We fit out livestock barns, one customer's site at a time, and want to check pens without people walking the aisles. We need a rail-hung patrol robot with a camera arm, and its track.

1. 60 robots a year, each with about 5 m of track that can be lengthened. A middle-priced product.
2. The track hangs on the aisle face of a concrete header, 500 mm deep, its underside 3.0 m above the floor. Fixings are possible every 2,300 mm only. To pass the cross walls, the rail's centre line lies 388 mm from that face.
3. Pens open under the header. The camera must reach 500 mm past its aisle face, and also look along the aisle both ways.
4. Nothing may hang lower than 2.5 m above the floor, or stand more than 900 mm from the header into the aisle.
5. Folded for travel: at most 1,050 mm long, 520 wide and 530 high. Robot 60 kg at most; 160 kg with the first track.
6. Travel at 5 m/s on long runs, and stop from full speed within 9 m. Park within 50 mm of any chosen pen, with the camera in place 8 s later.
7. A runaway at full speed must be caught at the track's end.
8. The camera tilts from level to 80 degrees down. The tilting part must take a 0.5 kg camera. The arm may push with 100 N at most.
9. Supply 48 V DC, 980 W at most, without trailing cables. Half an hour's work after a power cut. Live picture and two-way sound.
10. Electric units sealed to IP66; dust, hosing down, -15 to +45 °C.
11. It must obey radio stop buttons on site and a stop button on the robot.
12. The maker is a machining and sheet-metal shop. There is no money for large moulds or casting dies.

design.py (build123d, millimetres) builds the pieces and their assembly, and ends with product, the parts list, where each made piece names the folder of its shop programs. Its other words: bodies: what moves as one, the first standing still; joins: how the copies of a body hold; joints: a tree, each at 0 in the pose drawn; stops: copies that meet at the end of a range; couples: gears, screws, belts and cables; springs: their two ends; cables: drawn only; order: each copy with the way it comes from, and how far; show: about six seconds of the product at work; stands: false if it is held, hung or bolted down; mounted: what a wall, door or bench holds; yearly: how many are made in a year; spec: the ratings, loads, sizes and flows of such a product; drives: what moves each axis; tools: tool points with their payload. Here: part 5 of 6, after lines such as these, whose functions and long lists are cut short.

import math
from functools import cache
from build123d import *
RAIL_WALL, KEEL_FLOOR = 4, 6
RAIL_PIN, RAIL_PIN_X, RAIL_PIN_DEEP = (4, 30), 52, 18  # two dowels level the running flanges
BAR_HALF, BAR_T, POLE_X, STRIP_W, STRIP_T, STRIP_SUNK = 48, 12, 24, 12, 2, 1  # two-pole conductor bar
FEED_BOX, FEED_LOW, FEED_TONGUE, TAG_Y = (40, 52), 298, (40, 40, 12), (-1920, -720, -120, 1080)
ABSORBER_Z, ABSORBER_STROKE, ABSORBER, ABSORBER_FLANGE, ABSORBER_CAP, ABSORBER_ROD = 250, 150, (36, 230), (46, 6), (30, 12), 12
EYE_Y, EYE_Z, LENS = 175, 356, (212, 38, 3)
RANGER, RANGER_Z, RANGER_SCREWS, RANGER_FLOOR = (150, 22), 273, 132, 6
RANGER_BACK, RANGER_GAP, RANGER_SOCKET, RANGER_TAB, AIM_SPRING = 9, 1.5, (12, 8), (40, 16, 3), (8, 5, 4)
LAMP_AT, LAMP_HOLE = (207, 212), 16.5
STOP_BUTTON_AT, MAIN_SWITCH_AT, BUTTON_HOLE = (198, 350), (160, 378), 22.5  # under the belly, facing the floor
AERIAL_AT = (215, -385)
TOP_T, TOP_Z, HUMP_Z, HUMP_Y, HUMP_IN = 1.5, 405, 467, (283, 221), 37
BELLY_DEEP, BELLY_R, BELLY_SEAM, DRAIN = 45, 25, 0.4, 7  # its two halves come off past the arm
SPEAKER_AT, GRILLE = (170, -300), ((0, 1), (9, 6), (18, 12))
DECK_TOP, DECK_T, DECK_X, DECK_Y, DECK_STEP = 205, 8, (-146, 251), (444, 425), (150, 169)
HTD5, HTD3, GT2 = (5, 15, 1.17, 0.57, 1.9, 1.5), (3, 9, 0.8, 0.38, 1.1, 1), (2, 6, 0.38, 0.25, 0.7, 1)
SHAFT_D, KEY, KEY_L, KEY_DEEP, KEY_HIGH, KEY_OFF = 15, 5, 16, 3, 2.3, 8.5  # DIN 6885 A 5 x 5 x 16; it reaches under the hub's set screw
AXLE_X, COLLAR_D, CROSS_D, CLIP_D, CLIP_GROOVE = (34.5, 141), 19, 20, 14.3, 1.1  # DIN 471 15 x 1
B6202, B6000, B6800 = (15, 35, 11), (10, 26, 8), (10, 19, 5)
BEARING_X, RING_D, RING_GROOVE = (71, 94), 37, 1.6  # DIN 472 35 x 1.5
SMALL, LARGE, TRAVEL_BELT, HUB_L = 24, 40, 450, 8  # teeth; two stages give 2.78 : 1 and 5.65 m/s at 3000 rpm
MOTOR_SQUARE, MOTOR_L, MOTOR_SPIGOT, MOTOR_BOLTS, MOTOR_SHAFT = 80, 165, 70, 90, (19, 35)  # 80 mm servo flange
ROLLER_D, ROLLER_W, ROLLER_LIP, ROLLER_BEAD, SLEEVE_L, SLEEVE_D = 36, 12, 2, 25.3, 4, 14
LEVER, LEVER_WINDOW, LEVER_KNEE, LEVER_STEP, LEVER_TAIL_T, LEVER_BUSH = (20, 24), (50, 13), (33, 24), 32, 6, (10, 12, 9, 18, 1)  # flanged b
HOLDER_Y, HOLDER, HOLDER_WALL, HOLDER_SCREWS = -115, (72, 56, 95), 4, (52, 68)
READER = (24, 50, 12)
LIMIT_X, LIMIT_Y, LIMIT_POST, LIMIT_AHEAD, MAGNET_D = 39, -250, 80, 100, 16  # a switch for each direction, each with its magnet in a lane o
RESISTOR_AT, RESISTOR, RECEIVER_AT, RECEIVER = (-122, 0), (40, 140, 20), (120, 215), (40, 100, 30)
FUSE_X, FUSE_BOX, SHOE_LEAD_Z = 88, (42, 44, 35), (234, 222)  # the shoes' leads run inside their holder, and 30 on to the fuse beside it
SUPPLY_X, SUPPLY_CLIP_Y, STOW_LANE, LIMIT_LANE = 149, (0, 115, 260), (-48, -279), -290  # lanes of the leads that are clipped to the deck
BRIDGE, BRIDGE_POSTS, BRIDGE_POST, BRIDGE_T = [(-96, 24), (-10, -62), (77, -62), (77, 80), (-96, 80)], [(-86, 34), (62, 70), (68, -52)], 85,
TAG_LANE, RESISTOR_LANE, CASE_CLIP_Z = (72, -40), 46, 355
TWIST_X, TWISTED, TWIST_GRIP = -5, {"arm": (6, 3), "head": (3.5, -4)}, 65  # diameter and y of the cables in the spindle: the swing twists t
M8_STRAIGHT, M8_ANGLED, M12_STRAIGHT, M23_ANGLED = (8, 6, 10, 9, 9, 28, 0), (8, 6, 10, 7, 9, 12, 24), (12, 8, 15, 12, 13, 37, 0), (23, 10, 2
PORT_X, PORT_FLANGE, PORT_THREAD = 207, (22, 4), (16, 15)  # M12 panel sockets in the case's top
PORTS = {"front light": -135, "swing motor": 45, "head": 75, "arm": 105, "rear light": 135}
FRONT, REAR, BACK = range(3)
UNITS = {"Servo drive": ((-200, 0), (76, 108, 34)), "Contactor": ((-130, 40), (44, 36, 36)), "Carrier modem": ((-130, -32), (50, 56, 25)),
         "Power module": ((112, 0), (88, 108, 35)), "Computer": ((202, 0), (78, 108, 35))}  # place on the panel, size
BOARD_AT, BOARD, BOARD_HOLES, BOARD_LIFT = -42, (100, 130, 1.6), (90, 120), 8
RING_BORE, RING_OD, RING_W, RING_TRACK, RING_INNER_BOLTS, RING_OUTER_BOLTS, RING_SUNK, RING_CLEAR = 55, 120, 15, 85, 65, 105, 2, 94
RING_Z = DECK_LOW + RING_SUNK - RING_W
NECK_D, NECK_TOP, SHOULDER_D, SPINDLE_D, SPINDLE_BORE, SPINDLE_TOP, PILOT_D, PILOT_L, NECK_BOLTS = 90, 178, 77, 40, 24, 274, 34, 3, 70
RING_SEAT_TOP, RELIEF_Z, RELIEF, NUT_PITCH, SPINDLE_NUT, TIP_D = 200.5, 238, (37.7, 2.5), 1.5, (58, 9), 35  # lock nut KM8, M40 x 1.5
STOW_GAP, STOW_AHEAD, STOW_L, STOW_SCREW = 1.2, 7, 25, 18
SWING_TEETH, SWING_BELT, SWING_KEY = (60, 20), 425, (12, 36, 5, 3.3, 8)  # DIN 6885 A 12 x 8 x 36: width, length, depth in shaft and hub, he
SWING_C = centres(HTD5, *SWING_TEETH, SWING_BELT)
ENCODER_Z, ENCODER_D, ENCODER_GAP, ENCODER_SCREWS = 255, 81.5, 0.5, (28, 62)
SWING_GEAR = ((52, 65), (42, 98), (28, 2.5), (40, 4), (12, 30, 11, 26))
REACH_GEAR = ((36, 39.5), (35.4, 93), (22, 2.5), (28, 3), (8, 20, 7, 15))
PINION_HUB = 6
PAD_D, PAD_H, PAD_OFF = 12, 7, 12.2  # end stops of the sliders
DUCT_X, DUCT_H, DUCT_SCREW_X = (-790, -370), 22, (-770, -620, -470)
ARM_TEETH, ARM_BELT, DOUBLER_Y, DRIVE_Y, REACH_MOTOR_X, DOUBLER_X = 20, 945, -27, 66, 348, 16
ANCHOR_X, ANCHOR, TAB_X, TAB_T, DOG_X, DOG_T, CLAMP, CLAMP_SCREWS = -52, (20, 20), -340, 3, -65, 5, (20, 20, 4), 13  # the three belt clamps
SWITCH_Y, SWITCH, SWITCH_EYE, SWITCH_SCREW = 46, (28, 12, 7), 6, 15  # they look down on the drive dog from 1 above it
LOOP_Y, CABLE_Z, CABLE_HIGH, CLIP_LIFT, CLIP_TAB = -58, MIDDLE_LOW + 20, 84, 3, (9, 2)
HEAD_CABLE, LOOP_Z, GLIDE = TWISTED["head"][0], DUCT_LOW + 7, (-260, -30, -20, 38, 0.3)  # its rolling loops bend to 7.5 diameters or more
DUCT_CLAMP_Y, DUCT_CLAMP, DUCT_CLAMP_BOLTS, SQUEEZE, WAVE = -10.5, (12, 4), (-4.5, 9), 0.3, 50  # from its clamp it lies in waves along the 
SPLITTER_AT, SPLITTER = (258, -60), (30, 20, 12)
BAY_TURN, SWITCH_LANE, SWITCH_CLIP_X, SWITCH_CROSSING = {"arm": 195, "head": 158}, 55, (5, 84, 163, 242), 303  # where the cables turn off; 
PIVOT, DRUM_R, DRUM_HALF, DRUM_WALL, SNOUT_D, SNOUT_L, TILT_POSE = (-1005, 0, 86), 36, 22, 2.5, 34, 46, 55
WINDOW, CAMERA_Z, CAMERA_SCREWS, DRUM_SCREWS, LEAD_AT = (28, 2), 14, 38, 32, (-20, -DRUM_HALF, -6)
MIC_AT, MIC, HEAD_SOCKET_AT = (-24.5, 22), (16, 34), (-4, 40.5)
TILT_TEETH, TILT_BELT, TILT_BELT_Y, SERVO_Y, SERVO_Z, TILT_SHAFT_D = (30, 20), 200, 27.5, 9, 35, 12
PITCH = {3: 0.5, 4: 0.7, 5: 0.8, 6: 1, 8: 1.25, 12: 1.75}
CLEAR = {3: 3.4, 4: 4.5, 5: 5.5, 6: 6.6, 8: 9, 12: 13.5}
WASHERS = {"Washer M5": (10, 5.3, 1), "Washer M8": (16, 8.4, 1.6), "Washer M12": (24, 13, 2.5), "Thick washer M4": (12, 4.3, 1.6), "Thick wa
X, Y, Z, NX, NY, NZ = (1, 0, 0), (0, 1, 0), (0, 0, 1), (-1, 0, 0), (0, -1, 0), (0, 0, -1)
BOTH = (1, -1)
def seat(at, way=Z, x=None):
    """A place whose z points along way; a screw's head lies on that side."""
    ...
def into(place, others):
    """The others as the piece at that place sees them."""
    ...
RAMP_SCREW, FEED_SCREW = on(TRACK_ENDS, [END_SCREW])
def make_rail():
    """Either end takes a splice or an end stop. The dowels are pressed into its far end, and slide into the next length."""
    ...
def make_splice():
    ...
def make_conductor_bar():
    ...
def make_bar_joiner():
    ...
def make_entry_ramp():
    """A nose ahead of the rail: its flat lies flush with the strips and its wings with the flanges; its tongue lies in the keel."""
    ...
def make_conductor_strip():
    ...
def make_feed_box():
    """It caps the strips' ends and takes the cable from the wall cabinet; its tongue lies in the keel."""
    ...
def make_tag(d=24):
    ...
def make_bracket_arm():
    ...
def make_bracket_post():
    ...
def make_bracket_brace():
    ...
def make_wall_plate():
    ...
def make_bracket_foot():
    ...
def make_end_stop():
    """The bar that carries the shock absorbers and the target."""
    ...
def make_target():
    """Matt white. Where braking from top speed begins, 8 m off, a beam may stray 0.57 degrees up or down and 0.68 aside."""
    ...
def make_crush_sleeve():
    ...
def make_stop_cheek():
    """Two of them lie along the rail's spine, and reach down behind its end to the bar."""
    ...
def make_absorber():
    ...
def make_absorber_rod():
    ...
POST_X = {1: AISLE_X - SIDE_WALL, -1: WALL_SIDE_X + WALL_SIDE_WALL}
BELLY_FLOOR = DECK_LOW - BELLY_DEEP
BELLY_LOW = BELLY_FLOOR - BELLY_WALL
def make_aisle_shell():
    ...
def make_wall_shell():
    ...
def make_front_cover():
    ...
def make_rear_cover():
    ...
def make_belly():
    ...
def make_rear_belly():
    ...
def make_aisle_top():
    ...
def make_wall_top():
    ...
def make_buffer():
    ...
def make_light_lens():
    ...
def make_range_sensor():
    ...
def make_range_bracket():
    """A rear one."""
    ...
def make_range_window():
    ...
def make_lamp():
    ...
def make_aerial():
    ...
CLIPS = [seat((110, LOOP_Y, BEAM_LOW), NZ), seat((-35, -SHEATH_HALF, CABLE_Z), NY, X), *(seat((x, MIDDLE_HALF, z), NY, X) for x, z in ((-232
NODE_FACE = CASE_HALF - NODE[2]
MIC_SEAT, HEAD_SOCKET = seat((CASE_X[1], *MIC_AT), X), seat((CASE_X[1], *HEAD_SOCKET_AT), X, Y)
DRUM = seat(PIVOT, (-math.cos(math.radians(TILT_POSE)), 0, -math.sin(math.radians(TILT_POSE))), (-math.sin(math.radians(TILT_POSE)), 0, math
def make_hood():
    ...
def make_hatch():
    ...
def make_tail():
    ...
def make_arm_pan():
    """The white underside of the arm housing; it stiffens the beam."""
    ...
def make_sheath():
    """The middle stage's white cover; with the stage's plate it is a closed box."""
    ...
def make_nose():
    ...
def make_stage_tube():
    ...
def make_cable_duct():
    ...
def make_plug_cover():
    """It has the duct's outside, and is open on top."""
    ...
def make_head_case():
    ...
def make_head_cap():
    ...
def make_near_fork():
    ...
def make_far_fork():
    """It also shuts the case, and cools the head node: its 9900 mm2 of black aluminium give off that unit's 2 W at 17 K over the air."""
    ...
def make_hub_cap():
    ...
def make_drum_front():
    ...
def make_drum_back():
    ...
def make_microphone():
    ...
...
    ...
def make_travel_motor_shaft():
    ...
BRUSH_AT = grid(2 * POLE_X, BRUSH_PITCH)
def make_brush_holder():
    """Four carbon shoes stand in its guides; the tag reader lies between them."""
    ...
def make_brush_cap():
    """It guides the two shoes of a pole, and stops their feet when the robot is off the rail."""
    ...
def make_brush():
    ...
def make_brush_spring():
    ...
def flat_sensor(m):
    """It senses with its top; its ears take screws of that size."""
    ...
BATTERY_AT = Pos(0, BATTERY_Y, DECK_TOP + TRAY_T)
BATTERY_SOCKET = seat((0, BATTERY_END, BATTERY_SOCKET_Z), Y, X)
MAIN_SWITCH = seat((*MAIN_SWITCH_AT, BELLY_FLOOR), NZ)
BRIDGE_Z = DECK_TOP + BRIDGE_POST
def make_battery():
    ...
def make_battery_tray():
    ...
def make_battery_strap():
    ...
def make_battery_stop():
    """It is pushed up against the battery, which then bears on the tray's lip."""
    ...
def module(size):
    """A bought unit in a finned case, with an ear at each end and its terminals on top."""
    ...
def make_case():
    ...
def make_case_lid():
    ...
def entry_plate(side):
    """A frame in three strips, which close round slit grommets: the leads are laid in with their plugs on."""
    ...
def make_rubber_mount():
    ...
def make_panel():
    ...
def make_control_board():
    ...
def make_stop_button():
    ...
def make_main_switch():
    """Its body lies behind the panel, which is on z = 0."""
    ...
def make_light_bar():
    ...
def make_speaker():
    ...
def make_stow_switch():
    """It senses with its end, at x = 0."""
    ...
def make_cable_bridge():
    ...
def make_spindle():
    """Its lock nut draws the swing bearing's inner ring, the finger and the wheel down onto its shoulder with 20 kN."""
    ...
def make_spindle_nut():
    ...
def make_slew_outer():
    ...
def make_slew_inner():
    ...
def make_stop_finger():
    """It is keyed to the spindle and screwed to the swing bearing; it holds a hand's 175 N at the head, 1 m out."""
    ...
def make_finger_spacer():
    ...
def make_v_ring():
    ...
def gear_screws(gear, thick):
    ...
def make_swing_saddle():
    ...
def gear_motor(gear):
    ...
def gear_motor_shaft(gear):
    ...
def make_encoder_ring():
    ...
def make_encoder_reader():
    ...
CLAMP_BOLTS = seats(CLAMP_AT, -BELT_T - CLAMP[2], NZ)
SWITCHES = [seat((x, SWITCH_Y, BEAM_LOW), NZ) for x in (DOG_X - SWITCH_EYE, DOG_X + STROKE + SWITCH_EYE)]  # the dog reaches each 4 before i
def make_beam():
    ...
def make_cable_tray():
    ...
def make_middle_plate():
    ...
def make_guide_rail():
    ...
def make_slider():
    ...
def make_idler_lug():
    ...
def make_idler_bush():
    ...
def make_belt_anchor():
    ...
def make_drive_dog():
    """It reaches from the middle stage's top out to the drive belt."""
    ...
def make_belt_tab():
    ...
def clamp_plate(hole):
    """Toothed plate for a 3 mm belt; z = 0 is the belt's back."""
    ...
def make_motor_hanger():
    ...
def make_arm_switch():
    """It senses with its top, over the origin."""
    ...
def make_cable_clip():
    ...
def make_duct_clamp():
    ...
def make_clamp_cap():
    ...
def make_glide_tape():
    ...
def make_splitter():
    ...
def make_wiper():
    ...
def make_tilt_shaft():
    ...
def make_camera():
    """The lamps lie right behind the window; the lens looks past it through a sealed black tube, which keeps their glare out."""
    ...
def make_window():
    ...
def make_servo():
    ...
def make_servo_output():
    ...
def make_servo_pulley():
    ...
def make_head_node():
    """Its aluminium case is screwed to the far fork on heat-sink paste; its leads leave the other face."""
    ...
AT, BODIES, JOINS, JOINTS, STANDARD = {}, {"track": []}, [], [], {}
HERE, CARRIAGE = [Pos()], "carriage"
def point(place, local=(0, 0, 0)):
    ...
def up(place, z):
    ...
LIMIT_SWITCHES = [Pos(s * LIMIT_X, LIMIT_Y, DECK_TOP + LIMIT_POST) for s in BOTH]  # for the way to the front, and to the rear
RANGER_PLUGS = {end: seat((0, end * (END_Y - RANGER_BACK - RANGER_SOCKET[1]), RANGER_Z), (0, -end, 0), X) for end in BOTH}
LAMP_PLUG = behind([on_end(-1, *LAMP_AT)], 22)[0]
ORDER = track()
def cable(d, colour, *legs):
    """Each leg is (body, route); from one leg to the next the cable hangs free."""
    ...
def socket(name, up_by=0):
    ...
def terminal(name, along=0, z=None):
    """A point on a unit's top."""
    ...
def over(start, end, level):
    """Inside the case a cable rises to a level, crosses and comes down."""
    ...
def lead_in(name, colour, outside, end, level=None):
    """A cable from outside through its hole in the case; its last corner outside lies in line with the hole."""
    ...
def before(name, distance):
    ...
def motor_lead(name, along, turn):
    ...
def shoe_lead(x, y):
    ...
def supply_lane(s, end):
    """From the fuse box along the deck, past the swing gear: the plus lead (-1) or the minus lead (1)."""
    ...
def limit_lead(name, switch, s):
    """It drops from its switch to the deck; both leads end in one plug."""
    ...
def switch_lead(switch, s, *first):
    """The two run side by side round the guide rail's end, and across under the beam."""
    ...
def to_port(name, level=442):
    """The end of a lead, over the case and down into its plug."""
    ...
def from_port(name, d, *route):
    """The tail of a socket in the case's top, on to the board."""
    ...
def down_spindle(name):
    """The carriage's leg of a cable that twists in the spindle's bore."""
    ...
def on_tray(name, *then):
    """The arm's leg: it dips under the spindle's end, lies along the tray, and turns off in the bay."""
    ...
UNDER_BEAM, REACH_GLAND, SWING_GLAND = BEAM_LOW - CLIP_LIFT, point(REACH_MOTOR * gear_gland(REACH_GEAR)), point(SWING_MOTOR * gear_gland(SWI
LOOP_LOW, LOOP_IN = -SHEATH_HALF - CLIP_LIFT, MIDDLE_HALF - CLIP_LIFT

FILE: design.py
DUCT_WAVES = [(x, DUCT_CLAMP_Y * (-1) ** k, LOOP_Z) for k, x in enumerate(range(DUCT_X[1] - WAVE, DUCT_X[0], -WAVE))]
SPLITTER_X = (SPLITTER_AT[0] - SPLITTER[0] / 2, SPLITTER_AT[0] + SPLITTER[0] / 2)
BATTERY_LEAD, HEAD_PLUG_END = plug_end(BATTERY_SOCKET, M23_ANGLED), plug_end(up(HEAD_SOCKET, 8), M8_STRAIGHT)
BATTERY_POLES, RAIL_POLES = ([point(MAIN_SWITCH, (s * 10, k * 10, -42)) for s in (-1, 1)] for k in (-1, 1))  # in and out of the main switch
CABLES = [
    *(shoe_lead(x, y) for x, y in BRUSH_AT),
    cable(6, "red", (CARRIAGE, [*supply_lane(-1, 320), (*RAIL_POLES[0][:2], 217), RAIL_POLES[0]])),
    lead_in("rail plus", "red", [RAIL_POLES[1], (*RAIL_POLES[1][:2], 265), before("rail plus", 40)], terminal("Power module", 20, 265), 224),
    lead_in("rail minus", "black", [*supply_lane(1, 300), (SUPPLY_X + 3, 300, 279), (SUPPLY_X + 3, 340, 279), before("rail minus", 60)], terminal("Power module", 20, 279), 224),
    cable(6, "red", (CARRIAGE, [(*BATTERY_LEAD[:2], 248), (BATTERY_POLES[0][0], BATTERY_LEAD[1], 248), (*BATTERY_POLES[0][:2], 240), BATTERY_POLES[0]])),
    lead_in("battery plus", "red", [BATTERY_POLES[1], (*BATTERY_POLES[1][:2], 258), before("battery plus", 50)], terminal("Power module", 20, 258), 224),
    lead_in("battery minus", "black", [(*BATTERY_LEAD[:2], 256), (150, BATTERY_LEAD[1], 256), before("battery minus", 100)], terminal("Power module", 20, 272), 224),
    motor_lead("motor power", -60, -429), motor_lead("motor encoder", -120, -419),
    lead_in("resistor", "white", [(x, RESISTOR_LANE, z) for x, z in ((RESISTOR_AT[0], DECK_TOP + RESISTOR[2]), (RESISTOR_AT[0], BRIDGE_Z - lift(5)), (4, BRIDGE_Z - lift(5)), (30, 272))], terminal("Servo drive", 20, 293), 230),
    cable(5, "black", (CARRIAGE, [SWING_GLAND, (SWING_C, PORTS["swing motor"], SWING_GLAND[2]), (SWING_C, PORTS["swing motor"], 442), *to_port("swing motor")])),
    lead_in("swing encoder", "grey", [(54, 17.5, ENCODER_Z + 5), (54, 32, ENCODER_Z + 5), before("swing encoder", 22)], socket("swing encoder"), 217),
    lead_in("tag reader", "grey", [*((0, HOLDER_Y + y, 290) for y in (READER[1] / 2, 33)), *((x, y, BRIDGE_Z - lift(4)) for x, y in ((0, -68), (0, TAG_LANE[1]), TAG_LANE, (TAG_LANE[0], 30), (100, 30))), before("tag reader", 25)], socket("tag reader"), 217),
    lead_in("stow switch", "grey", [point(STOW_SWITCH, (STOW_L, 0, 4)), point(STOW_SWITCH, (STOW_L + 10, 0, 4)),
                                    *((x, y, DECK_TOP + lift(3)) for x, y in ((STOW_LANE[0], -120), STOW_LANE, (134, STOW_LANE[1]), (150, -360), (222, -360))), (222, -360, 272), before("stow switch", 40)], socket("stow switch")),
    *(limit_lead(name, switch, s) for name, switch, s in zip(("front limit", "rear limit"), LIMIT_SWITCHES, BOTH)),
    lead_in("lamp", "grey", [plug_end(LAMP_PLUG, M8_STRAIGHT), (LAMP_AT[0], -388, LAMP_AT[1]), before("lamp", 100)], socket("lamp")),
    lead_in("speaker", "grey", [(*SPEAKER_AT, BELLY_FLOOR + 17), (*SPEAKER_AT, 222), (236, -345, 222), (236, -345, 300), before("speaker", 28)], terminal("Computer", -25, 310), 231),
    lead_in("aerial", "black", [(*AERIAL_AT, TOP_Z - 14), (*AERIAL_AT, 328), before("aerial", 50)], terminal("Computer", -25, 340), 231),
    cable(5, "yellow", (CARRIAGE, [(*STOP_BUTTON_AT, BELLY_LOW + 44), (*STOP_BUTTON_AT, 222), (128, 310, 222), (128, RECEIVER_AT[1] + RECEIVER[1] / 2, 222)])),
    lead_in("receiver", "yellow", [(RECEIVER_AT[0], 245, DECK_TOP + RECEIVER[2]), (RECEIVER_AT[0], 245, 322), (RECEIVER_AT[0], 330, 322), before("receiver", 50)], socket("receiver"), 222),
    *(lead_in(f"{end} range", "grey", [plug_end(RANGER_PLUGS[s], M8_ANGLED), (50, s * 424, RANGER_Z), (100, s * 422, 280), before(f"{end} range", 142)], socket(f"{end} range"), 208) for end, s in (("front", -1), ("rear", 1))),
    *(cable(4, "grey", (CARRIAGE, [(POST_X[1] - LENS[2] - 6, PORTS[name], EYE_Z), (258, PORTS[name], EYE_Z), (258, PORTS[name], 442), *to_port(name)])) for name in ("front light", "rear light")),
    from_port("front light", 4), from_port("swing motor", 5), from_port("head", HEAD_CABLE, (214, 55, 353), (214, -6, 353)), from_port("arm", 6, (207, 20, 314)), from_port("rear light", 4, (217, 110, 343), (217, 20, 343)),
    cable(TWISTED["arm"][0], "black", down_spindle("arm"), on_tray("arm", (228, LOOP_Y, 112), (SPLITTER_X[0], LOOP_Y, 112))),
    cable(5, "black", ("arm", [(SPLITTER_X[1], -65, 110), (287, -65, 110), (306, *REACH_GLAND[1:]), REACH_GLAND])),
    switch_lead(SWITCHES[0], 1, (-30, SWITCH_Y), (-12, SWITCH_LANE), (253, SWITCH_LANE)), switch_lead(SWITCHES[1], -1),
    cable(HEAD_CABLE, "black", down_spindle("head"), on_tray("head", (132, LOOP_Y, UNDER_BEAM), (CLIPS[0].position.X - 8, LOOP_Y, UNDER_BEAM)),
          ("middle", [(CLIPS[1].position.X - 8, LOOP_LOW, CABLE_Z), (-15, LOOP_LOW, CABLE_Z), (24, -30, CABLE_Z), (24, LOOP_IN, CABLE_Z), (-30, LOOP_IN, CABLE_Z), (-90, LOOP_IN, CABLE_HIGH), (-262, LOOP_IN, CABLE_HIGH),
                      (-262, LOOP_IN, LOOP_Z), (CLIPS[2].position.X + 8, LOOP_IN, LOOP_Z)]),
          ("inner", [(DUCT_X[1] + DUCT_CLAMP[0], DUCT_CLAMP_Y, LOOP_Z), *DUCT_WAVES, (-810, *HEAD_PLUG_END[1:]), HEAD_PLUG_END])),

    *(cable(1, colour, ("inner", [(x, y, z + 1.2 * k), (-892, y, z + 1.2 * k), (-892, NODE_FACE, z + 1.2 * k)]))
      for x, y, z in [point(HEAD_SOCKET, (0, 0, -9))] for k, colour in enumerate(("red", "black", "yellow", "white", "blue"), -2)),
    *(cable(1.4, colour, ("inner", [(x, NODE_FACE, 19), (x, -12, 19), (x, -12, SERVO_Z - 10)])) for colour, x in (("brown", -932), ("red", -930), ("orange", -928))),
    *(cable(1.2, colour, ("inner", [point(MIC_SEAT, (k, 0, -9)), (-888, MIC_AT[0], MIC_AT[1] + k), (-888, NODE_FACE, MIC_AT[1] + k)])) for colour, k in (("red", -1), ("black", 1))),
    cable(3, "black", ("inner", [(-900, NODE_FACE, 20), (-900, -26, 20), (-925, -26, 20), (-945, -26, 45), (-956, -26, 47)]), ("head", [point(DRUM, p) for p in ((LEAD_AT[0], -DRUM_HALF - 1.5, LEAD_AT[2]), (LEAD_AT[0], -7, LEAD_AT[2]), (-13, -7, CAMERA_Z))])),
    *(cable(d, colour, (CARRIAGE, over(start, end, level))) for d, colour, start, end, level in (
        (6, "red", terminal("Power module", -30, 350), terminal("Contactor", 12, 350), 224), (6, "red", terminal("Contactor", -12, 350), terminal("Servo drive", 10, 345), 224),
        (6, "black", terminal("Power module", -10, 250), terminal("Servo drive", 20, 250), 224), (5, "white", terminal("Power module", -30, 277), terminal("Carrier modem", 12, 279), 224),
        (5, "blue", terminal("Carrier modem", -12, 243), terminal("Computer", -8, 250), 232), (5, "red", terminal("Power module", -36, 251), socket("supply"), 216),
        (5, "grey", socket("computer"), terminal("Computer", -25, 286), 218), (3, "yellow", socket("contactor"), terminal("Contactor", 0, 338), 212), (5, "grey", socket("drive"), terminal("Servo drive", 28, 307), 218))),
]

if __name__ == "__main__":
    assembly = Compound(children=[
        *[place * make_bracket_arm() for place in AT["Bracket arm"]],  # Bracket arm
        *[place * make_bracket_post() for place in AT["Bracket post"]],  # Bracket post
        *[place * make_bracket_brace() for place in AT["Bracket brace"]],  # Bracket brace
        *[place * make_wall_plate() for place in AT["Wall plate"]],  # Wall plate
        *[place * make_bracket_foot() for place in AT["Bracket foot"]],  # Bracket foot
        *[place * sleeve(*WASHERS["Washer M12"]) for place in AT["Washer M12"]],  # Washer M12
        *[place * hex_bolt(12, 60) for place in AT["Wall bolt"]],  # Wall bolt
        *[place * make_rail() for place in AT["Rail"]],  # Rail
        *[place * dowel(*RAIL_PIN) for place in AT["Rail dowel"]],  # Rail dowel
        *[place * make_splice() for place in AT["Splice"]],  # Splice
        *[place * slot_nut() for place in AT["Slot nut"]],  # Slot nut
        *[place * make_conductor_bar() for place in AT["Conductor bar"]],  # Conductor bar
        *[place * make_conductor_strip() for place in AT["Conductor strip"]],  # Conductor strip
        *[place * make_bar_joiner() for place in AT["Bar joiner"]],  # Bar joiner
        *[place * make_tag() for place in AT["Tag"]],  # Tag
        *[place * make_tag(MAGNET_D) for place in AT["Limit magnet"]],  # Limit magnet
        *[place * make_entry_ramp() for place in AT["Entry ramp"]],  # Entry ramp
        *[place * insert(5, 6, 8) for place in AT["Ramp insert"]],  # Ramp insert
        *[place * make_feed_box() for place in AT["Feed box"]],  # Feed box
        *[place * sleeve(*WASHERS["Washer M8"]) for place in AT["Washer M8"]],  # Washer M8
        *[place * make_deck() for place in AT["Deck"]],  # Deck
        *[place * make_slew_outer() for place in AT["Slew outer ring"]],  # Slew outer ring
        *[place * make_slew_inner() for place in AT["Slew inner ring"]],  # Slew inner ring
        *[place * make_stow_switch() for place in AT["Stow switch"]],  # Stow switch
        *[place * make_brush_holder() for place in AT["Brush holder"]],  # Brush holder
        *[place * make_brush_spring() for place in AT["Brush spring"]],  # Brush spring
        *[place * make_brush() for place in AT["Brush"]],  # Brush
        *[place * make_brush_cap() for place in AT["Brush cap"]],  # Brush cap
        *[place * flat_sensor(3) for place in AT["Tag reader"]],  # Tag reader
        *[place * make_battery_tray() for place in AT["Battery tray"]],  # Battery tray
        *[place * make_battery_strap() for place in AT["Battery strap"]],  # Battery strap
        *[place * module(RESISTOR) for place in AT["Brake resistor"]],  # Brake resistor
        *[place * module(RECEIVER) for place in AT["Stop receiver"]],  # Stop receiver
        *[place * module(FUSE_BOX) for place in AT["Fuse box"]],  # Fuse box
        *[place * standoff(4, LIMIT_POST) for place in AT["Limit standoff"]],  # Limit standoff
        *[place * flat_sensor(4) for place in AT["Limit switch"]],  # Limit switch
        *[place * make_cheek() for place in AT["Cheek"]],  # Cheek
        *[place * make_pinch_post() for place in AT["Pinch post"]],  # Pinch post
        *[place * make_pinch_spring() for place in AT["Pinch spring"]],  # Pinch spring
        *[place * make_pinch_lever() for place in AT["Pinch lever"]],  # Pinch lever
        *[place * make_lever_bush() for place in AT["Lever bush"]],  # Lever bush
        *[place * make_pinch_spacer() for place in AT["Pinch spacer"]],  # Pinch spacer
        *[place * dowel(B6000[0], LEVER[0]) for place in AT["Pinch pin"]],  # Pinch pin
        *[place * dowel(6, 16) for place in AT["Dowel"]],  # Dowel
        *[place * make_bearing_housing() for place in AT["Bearing housing"]],  # Bearing housing
        *[place * make_axle() for place in AT["Axle"]],  # Axle
        *[place * inner_ring(B6202) for place in AT["Inner ring 6202"]],  # Inner ring 6202
        *[place * outer_ring(B6202) for place in AT["Outer ring 6202"]],  # Outer ring 6202
        *[place * make_bearing_spacer() for place in AT["Bearing spacer"]],  # Bearing spacer
        *[place * circlip(CLIP_D, CLIP_D + 4.4, 1) for place in AT["Shaft circlip"]],  # Shaft circlip
        *[place * circlip(RING_D - 6.8, RING_D, 1.5) for place in AT["Bore circlip"]],  # Bore circlip
        *[place * parallel_key(KEY, KEY_L) for place in AT["Key"]],  # Key
        *[place * make_wheel_hub() for place in AT["Wheel hub"]],  # Wheel hub
        *[place * make_tyre() for place in AT["Tyre"]],  # Tyre
        *[place * make_roller_sleeve() for place in AT["Roller sleeve"]],  # Roller sleeve
        *[place * make_roller() for place in AT["Roller"]],  # Roller
        *[place * inner_ring(B6000) for place in AT["Inner ring 6000"]],  # Inner ring 6000
        *[place * outer_ring(B6000) for place in AT["Outer ring 6000"]],  # Outer ring 6000
        *[place * shoulder_screw() for place in AT["Shoulder screw"]],  # Shoulder screw
        *[place * make_cross_shaft() for place in AT["Cross shaft"]],  # Cross shaft
        *[place * pulley(HTD5, SMALL, SHAFT_D, 30, HUB_L, (KEY, KEY_HIGH), 5) for place in AT["Small pulley"]],  # Small pulley
        *[place * pulley(HTD5, LARGE, SHAFT_D, 40, HUB_L, (KEY, KEY_HIGH), 5, flanged=False) for place in AT["Large pulley"]],  # Large pulley
        *[place * side_belt() for place in AT["Side belt"]],  # Side belt
        *[place * make_eccentric() for place in AT["Eccentric"]],  # Eccentric
        *[place * hex_bolt(8, 35) for place in AT["Eccentric bolt"]],  # Eccentric bolt
        *[place * pulley(HTD5, LARGE, SHAFT_D, key=(KEY, KEY_HIGH)) for place in AT["Cross pulley"]],  # Cross pulley
        *[place * belt(HTD5, LARGE, SMALL, TRAVEL_BELT) for place in AT["Travel belt"]],  # Travel belt
        *[place * make_travel_motor() for place in AT["Travel motor"]],  # Travel motor
        *[place * make_travel_motor_shaft() for place in AT["Travel motor shaft"]],  # Travel motor shaft
        *[place * pulley(HTD5, SMALL, MOTOR_SHAFT[0], 34, HUB_L, (6, 2.8), 5) for place in AT["Motor pulley"]],  # Motor pulley
        *[place * make_motor_plate() for place in AT["Motor plate"]],  # Motor plate
        *[place * sleeve(*WASHERS["Thick washer M6"]) for place in AT["Thick washer M6"]],  # Thick washer M6
        *[place * make_guide_post() for place in AT["Guide post"]],  # Guide post
        *[place * make_guide_roller_ring() for place in AT["Guide roller ring"]],  # Guide roller ring
        *[place * make_guide_roller() for place in AT["Guide roller"]],  # Guide roller
        *[place * make_panel() for place in AT["Panel"]],  # Panel
        *[place * module(UNITS["Servo drive"][1]) for place in AT["Servo drive"]],  # Servo drive
        *[place * module(UNITS["Contactor"][1]) for place in AT["Contactor"]],  # Contactor
        *[place * module(UNITS["Carrier modem"][1]) for place in AT["Carrier modem"]],  # Carrier modem
        *[place * module(UNITS["Power module"][1]) for place in AT["Power module"]],  # Power module
        *[place * module(UNITS["Computer"][1]) for place in AT["Computer"]],  # Computer
        *[place * standoff(3, BOARD_LIFT) for place in AT["Board standoff"]],  # Board standoff
        *[place * make_control_board() for place in AT["Control board"]],  # Control board
        *[place * make_case() for place in AT["Case"]],  # Case
        *[place * make_rubber_mount() for place in AT["Rubber mount"]],  # Rubber mount
        *[place * entry_plate(FRONT) for place in AT["Front entry plate"]],  # Front entry plate
        *[place * entry_plate(REAR) for place in AT["Rear entry plate"]],  # Rear entry plate
        *[place * entry_plate(BACK) for place in AT["Back entry plate"]],  # Back entry plate
        *[place * panel_socket() for place in AT["Case socket"]],  # Case socket
        *[place * make_buffer_post() for place in AT["Buffer post"]],  # Buffer post
        *[place * make_side_post() for place in AT["Side post"]],  # Side post
        *[place * make_beam() for place in AT["Beam"]],  # Beam
        *[place * make_spindle() for place in AT["Spindle"]],  # Spindle
        *[place * make_guide_rail() for place in AT["Guide rail"]],  # Guide rail
        *[place * sleeve(PAD_D, 4.3, PAD_H) for place in AT["Stop pad"]],  # Stop pad
        *[place * make_arm_switch() for place in AT["Arm switch"]],  # Arm switch
        *[place * make_idler_lug() for place in AT["Idler lug"]],  # Idler lug
        *[place * make_idler_bush() for place in AT["Idler bush"]],  # Idler bush
        *[place * pulley(HTD3, ARM_TEETH, 8.1) for place in AT["Idler"]],  # Idler
        *[place * make_middle_plate() for place in AT["Middle plate"]],  # Middle plate
        *[place * make_slider() for place in AT["Slider"]],  # Slider
        *[place * belt(HTD3, ARM_TEETH, ARM_TEETH, ARM_BELT) for place in AT["Arm belt"]],  # Arm belt
        *[place * make_belt_anchor() for place in AT["Belt anchor"]],  # Belt anchor
        *[place * clamp_plate(CLEAR[3]) for place in AT["Clamp plate"]],  # Clamp plate
        *[place * make_stage_tube() for place in AT["Stage tube"]],  # Stage tube
        *[place * make_cable_duct() for place in AT["Cable duct"]],  # Cable duct
        *[place * make_duct_clamp() for place in AT["Duct clamp"]],  # Duct clamp
        *[place * make_clamp_cap() for place in AT["Clamp cap"]],  # Clamp cap
        *[place * clamp_plate(3) for place in AT["Tapped clamp plate"]],  # Tapped clamp plate
        *[place * make_belt_tab() for place in AT["Belt tab"]],  # Belt tab
        *[place * make_sheath() for place in AT["Sheath"]],  # Sheath
        *[place * make_cable_clip() for place in AT["Cable clip"]],  # Cable clip
        *[place * thin_nut(3, 5.5, 4) for place in AT["Lock nut M3"]],  # Lock nut M3
        *[place * make_glide_tape() for place in AT["Glide tape"]],  # Glide tape
        *[place * make_drive_dog() for place in AT["Drive dog"]],  # Drive dog
        *[place * make_wiper() for place in AT["Wiper"]],  # Wiper
        *[place * make_nose() for place in AT["Nose"]],  # Nose
        *[place * make_motor_hanger() for place in AT["Motor hanger"]],  # Motor hanger
        *[place * gear_motor(REACH_GEAR) for place in AT["Reach motor"]],  # Reach motor
        *[place * gear_motor_shaft(REACH_GEAR) for place in AT["Reach motor shaft"]],  # Reach motor shaft
        *[place * pulley(HTD3, ARM_TEETH, REACH_GEAR[4][0], 16, PINION_HUB, None, 4, REACH_GEAR[4][2]) for place in AT["Reach pulley"]],  # Reach pulley
        *[place * make_splitter() for place in AT["Splitter"]],  # Splitter
        *[place * make_cable_tray() for place in AT["Cable tray"]],  # Cable tray
        *[place * make_drum_front() for place in AT["Drum front"]],  # Drum front
        *[place * make_camera() for place in AT["Camera"]],  # Camera
        *[place * make_window() for place in AT["Window"]],  # Window
        *[place * make_tilt_shaft() for place in AT["Tilt shaft"]],  # Tilt shaft
        *[place * make_drum_back() for place in AT["Drum back"]],  # Drum back
        *[place * grommet() for place in AT["Grommet"]],  # Grommet
        *[place * pulley(GT2, TILT_TEETH[0], TILT_SHAFT_D - 0.02, flanged=False) for place in AT["Tilt pulley"]],  # Tilt pulley
        *[place * make_head_case() for place in AT["Head case"]],  # Head case
        *[place * insert(3, 4, 6) for place in AT["Insert"]],  # Insert
        *[place * make_head_node() for place in AT["Head node"]],  # Head node
        *[place * make_microphone() for place in AT["Microphone"]],  # Microphone
        *[place * make_head_socket() for place in AT["Head socket"]],  # Head socket
        *[place * thin_nut(8, 10, 3) for place in AT["Head socket nut"]],  # Head socket nut
        *[place * plug(M8_STRAIGHT) for place in AT["Plug M8"]],  # Plug M8
        *[place * make_servo() for place in AT["Servo"]],  # Servo
        *[place * make_servo_output() for place in AT["Servo output"]],  # Servo output
        *[place * make_servo_pulley() for place in AT["Servo pulley"]],  # Servo pulley
        *[place * make_near_fork() for place in AT["Near fork"]],  # Near fork
        *[place * make_hub_cap() for place in AT["Hub cap"]],  # Hub cap
        *[place * inner_ring(B6800) for place in AT["Inner ring 6800"]],  # Inner ring 6800
        *[place * outer_ring(B6800) for place in AT["Outer ring 6800"]],  # Outer ring 6800
        *[place * belt(GT2, *TILT_TEETH, TILT_BELT) for place in AT["Tilt belt"]],  # Tilt belt
        *[place * make_far_fork() for place in AT["Far fork"]],  # Far fork
        *[place * make_head_cap() for place in AT["Head cap"]],  # Head cap
        *[place * make_plug_cover() for place in AT["Plug cover"]],  # Plug cover
        *[place * make_arm_pan() for place in AT["Arm pan"]],  # Arm pan
        *[place * make_hatch() for place in AT["Hatch"]],  # Hatch
        *[place * make_v_ring() for place in AT["V-ring"]],  # V-ring
        *[place * parallel_key(*SWING_KEY[:2], SWING_KEY[4]) for place in AT["Swing key"]],  # Swing key
        *[place * make_finger_spacer() for place in AT["Finger spacer"]],  # Finger spacer
        *[place * make_stop_finger() for place in AT["Stop finger"]],  # Stop finger
        *[place * pulley(HTD5, SWING_TEETH[0], SPINDLE_D, 56, HUB_L, SWING_KEY[::3]) for place in AT["Swing wheel"]],  # Swing wheel
        *[place * make_spindle_nut() for place in AT["Spindle nut"]],  # Spindle nut
        *[place * make_swing_saddle() for place in AT["Swing saddle"]],  # Swing saddle
        *[place * gear_motor(SWING_GEAR) for place in AT["Swing motor"]],  # Swing motor
        *[place * gear_motor_shaft(SWING_GEAR) for place in AT["Swing motor shaft"]],  # Swing motor shaft
        *[place * pulley(HTD5, SWING_TEETH[1], SWING_GEAR[4][0], 22, PINION_HUB, None, 4, SWING_GEAR[4][2]) for place in AT["Swing pulley"]],  # Swing pulley
        *[place * belt(HTD5, *SWING_TEETH, SWING_BELT) for place in AT["Swing belt"]],  # Swing belt
        *[place * standoff(3, ENCODER_Z - DECK_TOP) for place in AT["Encoder standoff"]],  # Encoder standoff
        *[place * make_encoder_reader() for place in AT["Encoder reader"]],  # Encoder reader
        *[place * make_encoder_ring() for place in AT["Encoder ring"]],  # Encoder ring
        *[place * standoff(4, BRIDGE_POST) for place in AT["Bridge standoff"]],  # Bridge standoff
        *[place * make_cable_bridge() for place in AT["Cable bridge"]],  # Cable bridge
        *[place * p_clip((3, 1)) for place in AT["P-clip 3"]],  # P-clip 3
        *[place * p_clip((3.5, 1)) for place in AT["P-clip 3.5"]],  # P-clip 3.5
        *[place * p_clip((4, 1)) for place in AT["P-clip 4"]],  # P-clip 4
        *[place * p_clip((5, 1)) for place in AT["P-clip 5"]],  # P-clip 5
        *[place * p_clip((6, 1)) for place in AT["P-clip 6"]],  # P-clip 6
        *[place * p_clip((3, 2)) for place in AT["P-clip 2x3"]],  # P-clip 2x3
        *[place * p_clip((4, 2)) for place in AT["P-clip 2x4"]],  # P-clip 2x4
        *[place * p_clip((6, 2)) for place in AT["P-clip 2x6"]],  # P-clip 2x6
        *[place * plug(M12_STRAIGHT) for place in AT["Plug M12"]],  # Plug M12
        *[place * make_belly() for place in AT["Belly"]],  # Belly
        *[place * make_speaker() for place in AT["Speaker"]],  # Speaker
        *[place * make_rear_belly() for place in AT["Rear belly"]],  # Rear belly
        *[place * make_stop_button() for place in AT["Stop button"]],  # Stop button
        *[place * thin_nut(22, 27, 4) for place in AT["Switch nut"]],  # Switch nut
        *[place * make_main_switch() for place in AT["Main switch"]],  # Main switch
        *[place * standoff(4, BELLY_DEEP) for place in AT["Belly standoff"]],  # Belly standoff
        *[place * sleeve(*WASHERS["Thick washer M4"]) for place in AT["Thick washer M4"]],  # Thick washer M4
        *[place * make_battery() for place in AT["Battery"]],  # Battery
        *[place * make_battery_stop() for place in AT["Battery stop"]],  # Battery stop
        *[place * plug(M23_ANGLED) for place in AT["Battery plug"]],  # Battery plug
        *[place * make_case_lid() for place in AT["Case lid"]],  # Case lid
        *[place * make_front_cover() for place in AT["Front cover"]],  # Front cover
        *[place * make_lamp() for place in AT["Lamp"]],  # Lamp
        *[place * thin_nut(16, 22, 4) for place in AT["Lamp nut"]],  # Lamp nut
        *[place * make_rear_cover() for place in AT["Rear cover"]],  # Rear cover
        *[place * make_range_bracket() for place in AT["Range bracket"]],  # Range bracket
        *[place * sleeve(*AIM_SPRING) for place in AT["Aim spring"]],  # Aim spring
        *[place * make_range_sensor() for place in AT["Range sensor"]],  # Range sensor
        *[place * make_range_window() for place in AT["Range window"]],  # Range window
        *[place * plug(M8_ANGLED) for place in AT["Angled plug M8"]],  # Angled plug M8
        *[place * make_buffer() for place in AT["Buffer"]],  # Buffer
        *[place * limiter() for place in AT["Buffer bush"]],  # Buffer bush
        *[place * make_aisle_shell() for place in AT["Aisle shell"]],  # Aisle shell
        *[place * make_light_lens() for place in AT["Light lens"]],  # Light lens
        *[place * make_light_bar() for place in AT["Light bar"]],  # Light bar
        *[place * make_wall_shell() for place in AT["Wall shell"]],  # Wall shell
        *[place * sleeve(*WASHERS["Washer M5"]) for place in AT["Washer M5"]],  # Washer M5
        *[place * make_aisle_top() for place in AT["Aisle top"]],  # Aisle top
        *[place * make_aerial() for place in AT["Aerial"]],  # Aerial
        *[place * thin_nut(12, 17, 4) for place in AT["Aerial nut"]],  # Aerial nut
        *[place * make_wall_top() for place in AT["Wall top"]],  # Wall top
        *[place * make_hood() for place in AT["Hood"]],  # Hood
        *[place * make_tail() for place in AT["Tail"]],  # Tail
        *[place * make_end_stop() for place in AT["End stop"]],  # End stop
        *[place * make_stop_cheek() for place in AT["Stop cheek"]],  # Stop cheek
        *[place * make_target() for place in AT["Target"]],  # Target
        *[place * make_crush_sleeve() for place in AT["Crush sleeve"]],  # Crush sleeve
        *[place * make_absorber() for place in AT["Absorber"]],  # Absorber
        *[place * make_absorber_rod() for place in AT["Absorber rod"]],  # Absorber rod
        *[place * thin_nut(ABSORBER[0], 46, 10) for place in AT["Absorber nut"]],  # Absorber nut
        *[place * hex_bolt(12, 90) for place in AT["Stop bolt"]],  # Stop bolt
        *[place * lock_nut_m12() for place in AT["Lock nut M12"]],  # Lock nut M12
        *[place * button_screw(3, 6) for place in AT["Button screw M3x6"]],  # Button screw M3x6
        *[place * button_screw(3, 8) for place in AT["Button screw M3x8"]],  # Button screw M3x8
        *[place * button_screw(3, 10) for place in AT["Button screw M3x10"]],  # Button screw M3x10
        *[place * button_screw(4, 8) for place in AT["Button screw M4x8"]],  # Button screw M4x8
        *[place * button_screw(4, 10) for place in AT["Button screw M4x10"]],  # Button screw M4x10
        *[place * button_screw(4, 12) for place in AT["Button screw M4x12"]],  # Button screw M4x12
        *[place * button_screw(4, 16) for place in AT["Button screw M4x16"]],  # Button screw M4x16
        *[place * button_screw(5, 12) for place in AT["Button screw M5x12"]],  # Button screw M5x12
        *[place * button_screw(5, 20) for place in AT["Button screw M5x20"]],  # Button screw M5x20
        *[place * cap_screw(3, 5) for place in AT["Cap screw M3x5"]],  # Cap screw M3x5
        *[place * cap_screw(3, 6) for place in AT["Cap screw M3x6"]],  # Cap screw M3x6
        *[place * cap_screw(3, 8) for place in AT["Cap screw M3x8"]],  # Cap screw M3x8
        *[place * cap_screw(3, 10) for place in AT["Cap screw M3x10"]],  # Cap screw M3x10
        *[place * cap_screw(3, 12) for place in AT["Cap screw M3x12"]],  # Cap screw M3x12
        *[place * cap_screw(3, 16) for place in AT["Cap screw M3x16"]],  # Cap screw M3x16
        *[place * cap_screw(4, 8) for place in AT["Cap screw M4x8"]],  # Cap screw M4x8
        *[place * cap_screw(4, 10) for place in AT["Cap screw M4x10"]],  # Cap screw M4x10
        *[place * cap_screw(4, 12) for place in AT["Cap screw M4x12"]],  # Cap screw M4x12
        *[place * cap_screw(4, 16) for place in AT["Cap screw M4x16"]],  # Cap screw M4x16
        *[place * cap_screw(4, 25) for place in AT["Cap screw M4x25"]],  # Cap screw M4x25
        *[place * cap_screw(5, 10) for place in AT["Cap screw M5x10"]],  # Cap screw M5x10
        *[place * cap_screw(5, 12) for place in AT["Cap screw M5x12"]],  # Cap screw M5x12
        *[place * cap_screw(5, 16) for place in AT["Cap screw M5x16"]],  # Cap screw M5x16
        *[place * cap_screw(5, 20) for place in AT["Cap screw M5x20"]],  # Cap screw M5x20
        *[place * cap_screw(5, 30) for place in AT["Cap screw M5x30"]],  # Cap screw M5x30
        *[place * cap_screw(6, 20) for place in AT["Cap screw M6x20"]],  # Cap screw M6x20
        *[place * cap_screw(8, 8) for place in AT["Cap screw M8x8"]],  # Cap screw M8x8
        *[place * cap_screw(8, 20) for place in AT["Cap screw M8x20"]],  # Cap screw M8x20
        *[place * cap_screw(8, 22) for place in AT["Cap screw M8x22"]],  # Cap screw M8x22
        *[place * cap_screw(8, 25) for place in AT["Cap screw M8x25"]],  # Cap screw M8x25
        *[place * set_screw(4, 5) for place in AT["Set screw M4x5"]],  # Set screw M4x5
        *[place * set_screw(5, 6) for place in AT["Set screw M5x6"]],  # Set screw M5x6
        *[place * sunk_screw(3, 8) for place in AT["Sunk screw M3x8"]],  # Sunk screw M3x8
        *[place * sunk_screw(3, 10) for place in AT["Sunk screw M3x10"]],  # Sunk screw M3x10
        *[place * sunk_screw(4, 10) for place in AT["Sunk screw M4x10"]],  # Sunk screw M4x10
        *[place * sunk_screw(4, 16) for place in AT["Sunk screw M4x16"]],  # Sunk screw M4x16
        *[place * sunk_screw(4, 20) for place in AT["Sunk screw M4x20"]],  # Sunk screw M4x20
        *[place * sunk_screw(5, 20) for place in AT["Sunk screw M5x20"]],  # Sunk screw M5x20
        *[place * sunk_screw(5, 25) for place in AT["Sunk screw M5x25"]],  # Sunk screw M5x25
        *[place * sunk_screw(5, 30) for place in AT["Sunk screw M5x30"]],  # Sunk screw M5x30
        *[place * sunk_screw(6, 20) for place in AT["Sunk screw M6x20"]],  # Sunk screw M6x20
        *[place * sunk_screw(8, 20) for place in AT["Sunk screw M8x20"]],  # Sunk screw M8x20
        *[place * tapping_screw(2.9, 9.5) for place in AT["Tapping screw 2.9x9.5"]],  # Tapping screw 2.9x9.5
        *[place * tapping_screw(2.9, 13) for place in AT["Tapping screw 2.9x13"]],  # Tapping screw 2.9x13
        *[place * tapping_screw(2.9, 25) for place in AT["Tapping screw 2.9x25"]],  # Tapping screw 2.9x25
        *[place * tapping_screw(3.5, 25) for place in AT["Tapping screw 3.5x25"]],  # Tapping screw 3.5x25
    ])


# ================================================================ the product
def made(name, material, finish, **more):
    return {name: {"folder": name.lower().replace(" ", "_"), "material": material, "finish": finish, **more}}


def bought(name, what, material, finish, grams, **more):
    return {name: {"bought": what, "material": material, "finish": finish, "grams": grams, **more}}


def threads(places, d, length, male=False, pitch=None, start=0):
    """Threads that run down from each place."""
    return [{"male": male, "d": d, "pitch": pitch or PITCH[d], "from": point(p, (0, 0, -start)), "to": point(p, (0, 0, -start - length))} for p in places]


def hub_thread(profile, hub_d, hub_l, bore, d):
    return threads([seat((hub_d / 2, 0, (pulley_width(profile) + hub_l) / 2), X)], d, (hub_d - bore) / 2)


def plug_thread(size):
    return threads(HERE, *size[:2], True, 1)


def spacer_threads(d, length):
    return threads(HERE, d, 2 * d, True) + threads([Pos(0, 0, length)], d, min(3 * d, length - 1))


ALU, SHEET_ALU, SECTION, STEEL, ABS = "aluminium 6061-T6", "aluminium 5052-H32", "aluminium 6063-T6", "mild steel S235", "ABS V0"
WHITE, BLACK, WHITE_PAINT, BLACK_PAINT = "white plastic", "black plastic", "white paint", "black paint"
SLEW, RANGE_UNIT = "crossed roller bearing 55 x 120 x 15, sealed, inner ring tapped 8 x M5", "laser range sensor bar 24 V 3 W, 20 m, IP67, CAN, M8 socket"
SERVO_MOTOR = "servo motor 48 V 750 W, 3000 rpm, 2.39 N m, 80 flange, with encoder and spring-applied brake 24 V, IP67"
SWING_UNIT = "planetary gear motor, 52 mm gearhead on two ball bearings (600 N radial), with encoder and power-off brake, 24 V 30 W, 60 rpm, 3 N m, IP67"
REACH_UNIT = "planetary gear motor 36 mm with encoder and power-off brake, 24 V 30 W, 110 rpm, 1.5 N m, IP67"
ABSORBER_UNIT, GUIDE_UNIT = "hydraulic safety shock absorber M36x1.5, stroke 150, 600 J, to 6 m/s, with return spring", "guide roller 10 x 36 x 12: sealed ball bearing with a polyurethane tread, 75 Shore A"
TILT_UNIT, IDLER_UNIT = "industrial bus servo 40 x 20 with absolute encoder and position report, 6 V, 1 N m stall, steel gears, IP67", "toothed idler round-tooth 3 mm, 20 teeth, 9 wide, on two ball bearings, 5 bore"
BAR_UNIT, ENCODER_UNIT = "insulated conductor bar, two poles, 48 V 40 A, cut to 2.55 m", "absolute magnetic ring encoder, 35 bore, 5 V, with potted read head, IP67"
# Screws in metal go in with threadlocker; those that pass the case's wall, with sealant.
# Belts and wheels have no guards but the covers, as the robot hangs out of reach, 2.5 m up.
PIECES = {
    **made("Rail", SECTION, "aluminium"),
    **{k: v for name in ("Bracket arm", "Bracket post", "Bracket brace", "Wall plate", "Bracket foot", "End stop", "Stop cheek") for k, v in made(name, STEEL, BLACK_PAINT).items()},
    **{k: v for name in ("Aisle shell", "Wall shell", "Front cover", "Rear cover") for k, v in made(name, ABS, WHITE).items()},
    **made("Belly", ABS, BLACK),
    **made("Rear belly", ABS, BLACK),
    **{k: v for name in ("Aisle top", "Wall top", "Hatch", "Near fork", "Far fork") for k, v in made(name, SHEET_ALU, BLACK_PAINT).items()},
    **made("Buffer", "rubber EPDM", "black rubber"),
    **made("Light lens", "acrylic", "#2b2620 plastic"),
    **made("Deck", ALU, "#202022 paint"),
    **{k: v for name in ("Buffer post", "Side post", "Finger spacer") for k, v in made(name, ALU, "aluminium").items()},
    **{k: v for name in ("Cheek", "Bearing housing", "Bearing spacer", "Wheel hub", "Guide post", "Eccentric", "Motor plate", "Spindle", "Beam", "Middle plate", "Idler lug", "Belt anchor", "Drive dog", "Hub cap")
       for k, v in made(name, ALU, "aluminium").items()},
    **{k: v for name in ("Axle", "Cross shaft") for k, v in made(name, "steel C45", "zinc steel").items()},
    **made("Tyre", "TPU", "#d9822b rubber"),
    **made("Roller", "acetal (POM)", BLACK),
    **{k: v for name in ("Roller sleeve", "Tilt shaft") for k, v in made(name, "stainless steel 303", "stainless steel").items()},
    **{k: v for name in ("Brush holder", "Brush cap", "Duct clamp", "Entry ramp") for k, v in made(name, "PA12", "grey plastic").items()},
    **made("Brush spring", "stainless steel 304", "stainless steel"),
    **{k: v for name in ("Battery tray", "Battery strap", "Battery stop", "Panel", "Swing saddle", "Belt tab", "Motor hanger") for k, v in made(name, SHEET_ALU, "aluminium").items()},
    **made("Control board", "FR4", "green plastic"),
    **made("Stop finger", STEEL, "zinc steel"),
    **{k: v for name in ("Arm pan", "Sheath") for k, v in made(name, SHEET_ALU, WHITE_PAINT).items()},
    **made("Stage tube", SECTION, "#8f9698 paint"),
    **made("Cable duct", SECTION, WHITE_PAINT),
    **made("Wiper", "felt", "grey felt"),
    **{k: v for name in ("Hood", "Tail") for k, v in made(name, "PETG", BLACK_PAINT).items()},
    **{k: v for name in ("Nose", "Drum front", "Drum back") for k, v in made(name, "PA12", BLACK_PAINT).items()},
    **{k: v for name in ("Head case", "Head cap") for k, v in made(name, "PA12", WHITE_PAINT).items()},
    **{k: v for name in ("Splice", "Pinch lever", "Pinch post") for k, v in made(name, ALU, "aluminium").items()},
    **made("Crush sleeve", "steel C45", "zinc steel"),
    **made("Target", SHEET_ALU, WHITE_PAINT),
    **made("Pinch spacer", "stainless steel 303", "stainless steel"),
    **made("Pinch spring", "stainless steel 304", "stainless steel"),
    **{k: v for name in ("Range bracket", "Cable bridge", "Cable tray") for k, v in made(name, SHEET_ALU, "aluminium").items()},
    **made("Clamp cap", "PA12", "grey plastic"),
    **made("Plug cover", "PA12", WHITE_PAINT),
    **STANDARD,
    "Wall bolt": {"bought": "ISO4017 M12x60"},
    "Stop bolt": {"bought": "ISO4017 M12x90"},
    "Eccentric bolt": {"bought": "ISO4017 M8x35"},
    "Dowel": {"bought": "ISO2338 6x16"},
    "Rail dowel": {"bought": "ISO2338 4x30"},
    "Pinch pin": {"bought": "ISO2338 10x20"},
    "Insert": {"bought": "INSERT M3x6"},
    "Ramp insert": {"bought": "INSERT M5x8"},
    **{f"Washer M{m}": {"bought": f"ISO7089 M{m}"} for m in (5, 8, 12)},
    **{f"Lock nut M{m}": {"bought": f"ISO10511 M{m}"} for m in (3, 12)},
    **bought("Thick washer M4", "thick washer DIN 7349, M4, 12 x 1.6", "steel", "zinc steel", 1.2),
    **bought("Thick washer M6", "thick washer DIN 7349, M6, 17 x 3", "steel", "zinc steel", 4.6),
    **bought("Buffer bush", "headed compression limiter for M4, 6 x 6", "steel", "zinc steel", 1),
    **bought("Grommet", "rubber grommet for a 3 cable, in a 6 hole and a 2.5 wall", "rubber EPDM", "black rubber", 0.3),
    **{f"{part} ring {kind}": {"bought": f"BEARING {kind}"} for kind in (6202, 6000, 6800) for part in ("Inner", "Outer")},
    **bought("Slot nut", "T-slot nut for profile, slot 8, M8, heavy, steel", "steel", "zinc steel", 23, threads=threads(HERE, 8, 8)),
    **bought("Conductor bar", BAR_UNIT, "PVC", "#14674a plastic", 1910),
    **bought("Conductor strip", BAR_UNIT, "copper", "#23332c paint", 548),
    **bought("Bar joiner", "sprung plug-in joiner for the conductor bar, 40 A", "copper", "copper", 19),
    **bought("Tag", "RFID disc tag 24 x 2", "ABS", "#14674a plastic", 1.5),
    **bought("Limit magnet", "switching magnet 16 x 2 for the limit switch, potted", "ABS", "#14674a plastic", 2.3),
    **bought("Feed box", "end feed box for the conductor bar, 48 V 40 A, with its cable's terminals potted", "PVC", "#14674a plastic", 160, threads=threads([FEED_SCREW], 5, FEED_TONGUE[2], start=BAR_T + KEEL_FLOOR)),
    **bought("Absorber", ABSORBER_UNIT, "steel", "blackened steel", 1500, threads=threads(HERE, ABSORBER[0], ABSORBER[1] - 2, True, 1.5)),
    **bought("Absorber rod", ABSORBER_UNIT, "steel", "chrome", 250),
    **bought("Absorber nut", "lock nut M36x1.5 of the shock absorber", "steel", "blackened steel", 64, threads=threads([Pos(0, 0, 10)], ABSORBER[0], 10, pitch=1.5)),
    **bought("Slew outer ring", SLEW, "bearing steel 100Cr6", "steel", 631),

    **bought("Slew inner ring", SLEW, "bearing steel 100Cr6", "steel", 369, threads=threads(into(Pos(0, 0, RING_Z), RING_INNER_SCREWS), 5, RING_W)),
    **bought("Stow switch", "inductive proximity switch 25 x 8 x 8, end sensing, range 2.5, 24 V, IP68", "PBT-GF30", "yellow plastic", 4),
    **bought("Brush", "copper-graphite collector shoe 7 x 11 x 25 with foot and lead, 15 A", "carbon", "#4a3b34 paint", 9),
    **bought("Tag reader", "RFID reader 13.56 MHz, 24 V 1 W, IP67, CAN", "ABS", BLACK, 25),
    **bought("Limit switch", "bistable magnetic limit switch 24 V, three wires, break output, IP67", "ABS", "yellow plastic", 25),
    **bought("Stop receiver", "safety radio stop receiver 24 V 3 W with two-channel stop inputs, an instant and a delayed safe output, PL d, IP67", "PC", "yellow plastic", 160),
    **bought("Battery", "lithium-ion battery pack 48 V 20 Ah, sealed, with protection board, thermistor, 40 A fuse and M23 socket", "ABS", "#27486e plastic", 4600,
             threads=threads(into(BATTERY_AT, [BATTERY_SOCKET]), M23_ANGLED[0], M23_ANGLED[1] + 2, pitch=1)),
    **bought("Battery plug", "keyed angled power plug M23, two poles, 48 V 30 A, IP67", "PA6", BLACK, 70, threads=plug_thread(M23_ANGLED)),
    **bought("Plug M12", "keyed cable plug M12, 3 to 12 poles, IP67", "PA6", BLACK, 12, threads=plug_thread(M12_STRAIGHT)),  # each kind of lead has its own number of poles
    **bought("Plug M8", "keyed cable plug M8, 3 or 5 poles, IP67", "PA6", BLACK, 5, threads=plug_thread(M8_STRAIGHT)),
    **bought("Angled plug M8", "keyed angled cable plug M8, 4 poles, IP67", "PA6", BLACK, 5, threads=plug_thread(M8_ANGLED)),
    **bought("Case socket", "keyed panel socket M12 with wires, M16x1.5, IP67", "brass", "nickel", 20,
             threads=threads(HERE, *PORT_THREAD, True, 1.5) + threads([Pos(0, 0, PORT_FLANGE[1])], M12_STRAIGHT[0], 9, pitch=1)),
    **bought("Head socket", "keyed panel socket M8 with wires, IP67", "brass", "nickel", 5, threads=threads(HERE, 8, 9, True, 0.5) + threads([Pos(0, 0, 8)], 8, 7, pitch=1)),
    **bought("Head socket nut", "panel nut M8x0.5 of the head's socket", "brass", "nickel", 0.9, threads=threads([Pos(0, 0, 3)], 8, 3, pitch=0.5)),
    **bought("Splitter", "potted three-way cable splitter, IP67", "PA6", BLACK, 10),
    **bought("Glide tape", "self-adhesive polyamide glide film, 0.3 thick", "PA6", WHITE, 4.5),
    **bought("Brake resistor", "braking resistor 3.3 ohm 100 W, 1 kW for 3 s, in an aluminium case, IP67", "aluminium", "aluminium", 280),
    **bought("Fuse box", "sealed fuse box 48 V with a 30 A fuse, and terminals that gather two leads a pole, IP67", "PBT-GF30", BLACK, 75),
    **bought("Key", "parallel key DIN6885 A 5 x 5 x 16, steel C45", "steel C45", "steel", 2.9),
    **bought("Swing key", "parallel key DIN6885 A 12 x 8 x 36, steel C45", "steel C45", "steel", 25),
    **bought("Spindle nut", "self-locking shaft nut KM8, M40x1.5", "steel", "zinc steel", 85, threads=threads([Pos(0, 0, SPINDLE_NUT[1])], SPINDLE_D, SPINDLE_NUT[1], pitch=NUT_PITCH)),
    **bought("Guide roller", GUIDE_UNIT, "TPU", "#d9822b rubber", 17),
    **bought("Guide roller ring", GUIDE_UNIT, "bearing steel 100Cr6", "steel", 6),
    **bought("Shaft circlip", "circlip for a 15 shaft, DIN 471", "spring steel", "blackened steel", 0.7),
    **bought("Bore circlip", "circlip for a 35 bore, DIN 472", "spring steel", "blackened steel", 3.3),
    **bought("Shoulder screw", "socket shoulder screw ISO 7379, shoulder 10 x 12, thread M8", "alloy steel 12.9", "blackened steel", 22, threads=threads(HERE, 8, 13, True, start=SLEEVE_L + B6000[2])),
    **bought("Lever bush", "flanged composite bush 10 x 12 x 9, flange 18", "steel", "steel", 3.5),
    **bought("Large pulley", "timing pulley round-tooth 5 mm, 40 teeth, 15 wide, without flanges, bore 15 with keyway", "aluminium", "aluminium", 168, threads=hub_thread(HTD5, 40, HUB_L, SHAFT_D, 5)),
    **bought("Cross pulley", "timing pulley round-tooth 5 mm, 40 teeth, 15 wide, without hub, bore 15 with keyway", "aluminium", "aluminium", 153),
    **bought("Small pulley", "timing pulley round-tooth 5 mm, 24 teeth, 15 wide, bore 15 with keyway", "aluminium", "aluminium", 60, threads=hub_thread(HTD5, 30, HUB_L, SHAFT_D, 5)),
    **bought("Motor pulley", "timing pulley round-tooth 5 mm, 24 teeth, 15 wide, bore 19 with keyway", "aluminium", "aluminium", 55, threads=hub_thread(HTD5, 34, HUB_L, MOTOR_SHAFT[0], 5)),
    **bought("Swing wheel", "timing pulley round-tooth 5 mm, 60 teeth, 15 wide, bore 40 with keyway 12", "aluminium", "aluminium", 340),
    **bought("Swing pulley", "timing pulley round-tooth 5 mm, 20 teeth, 15 wide, D-bore 12", "aluminium", "aluminium", 39, threads=hub_thread(HTD5, 22, PINION_HUB, SWING_GEAR[4][0], 4)),
    **bought("Reach pulley", "timing pulley round-tooth 3 mm, 20 teeth, 9 wide, D-bore 8", "aluminium", "aluminium", 10, threads=hub_thread(HTD3, 16, PINION_HUB, REACH_GEAR[4][0], 4)),
    **bought("Tilt pulley", "timing pulley round-tooth 2 mm, 30 teeth, 6 wide, without flanges, bore 12 for a press fit", "aluminium", "aluminium", 4.4),
    **bought("Servo pulley", "timing pulley round-tooth 2 mm, 20 teeth, 6 wide, for a 25-tooth servo spline", "aluminium", "aluminium", 2.6),
    **bought("Idler", IDLER_UNIT, "aluminium", "aluminium", 8),
    **bought("Idler bush", IDLER_UNIT, "steel", "steel", 3),
    **bought("Travel belt", "timing belt round-tooth 5 mm, 15 wide, endless, 450 long, 90 teeth", "rubber", "black rubber", 23, flexible=True),
    **bought("Side belt", "timing belt round-tooth 5 mm, 15 wide, endless, 450 long, 90 teeth", "rubber", "black rubber", 23, flexible=True),
    **bought("Swing belt", "timing belt round-tooth 5 mm, 15 wide, endless, 425 long, 85 teeth", "rubber", "black rubber", 22, flexible=True),
    **bought("Arm belt", "timing belt round-tooth 3 mm, 9 wide, endless, 945 long, 315 teeth", "rubber", "black rubber", 19, flexible=True),
    **bought("Tilt belt", "timing belt round-tooth 2 mm, 6 wide, endless, 200 long, 100 teeth", "rubber", "black rubber", 1.5, flexible=True),
    **bought("Clamp plate", "toothed clamp plate for a 3 mm belt, 9 wide", "aluminium", "aluminium", 3.7),
    **bought("Tapped clamp plate", "toothed clamp plate for a 3 mm belt, 9 wide, tapped M3", "aluminium", "aluminium", 3.8, threads=threads(CLAMP_BOLTS, 3, CLAMP[2])),
    **bought("Travel motor", SERVO_MOTOR, "aluminium", BLACK_PAINT, 3150),
    **bought("Travel motor shaft", SERVO_MOTOR, "steel", "steel", 145),
    **bought("Swing motor", SWING_UNIT, "steel", "zinc steel", 1250, threads=threads(gear_screws(SWING_GEAR, 0), 4, 9)),
    **bought("Swing motor shaft", SWING_UNIT, "steel", "steel", 32),
    **bought("Reach motor", REACH_UNIT, "steel", "zinc steel", 520, threads=threads(gear_screws(REACH_GEAR, 0), 3, 7)),
    **bought("Reach motor shaft", REACH_UNIT, "steel", "steel", 11),
    **bought("Servo", TILT_UNIT, "PA6", BLACK, 54),
    **bought("Servo output", TILT_UNIT, "brass", "brass", 1.5, threads=threads([Pos(0, 0, 15.4)], 3, 5.8)),
    **bought("Encoder ring", ENCODER_UNIT, "stainless steel 430", "stainless steel", 400, threads=threads([seat((28, 0, 14), X)], 4, 28 - TIP_D / 2)),
    **bought("Encoder reader", ENCODER_UNIT, "aluminium", BLACK_PAINT, 32),
    **bought("Guide rail", "miniature profile rail 12, 450 long", "stainless steel 420", "steel", 293),
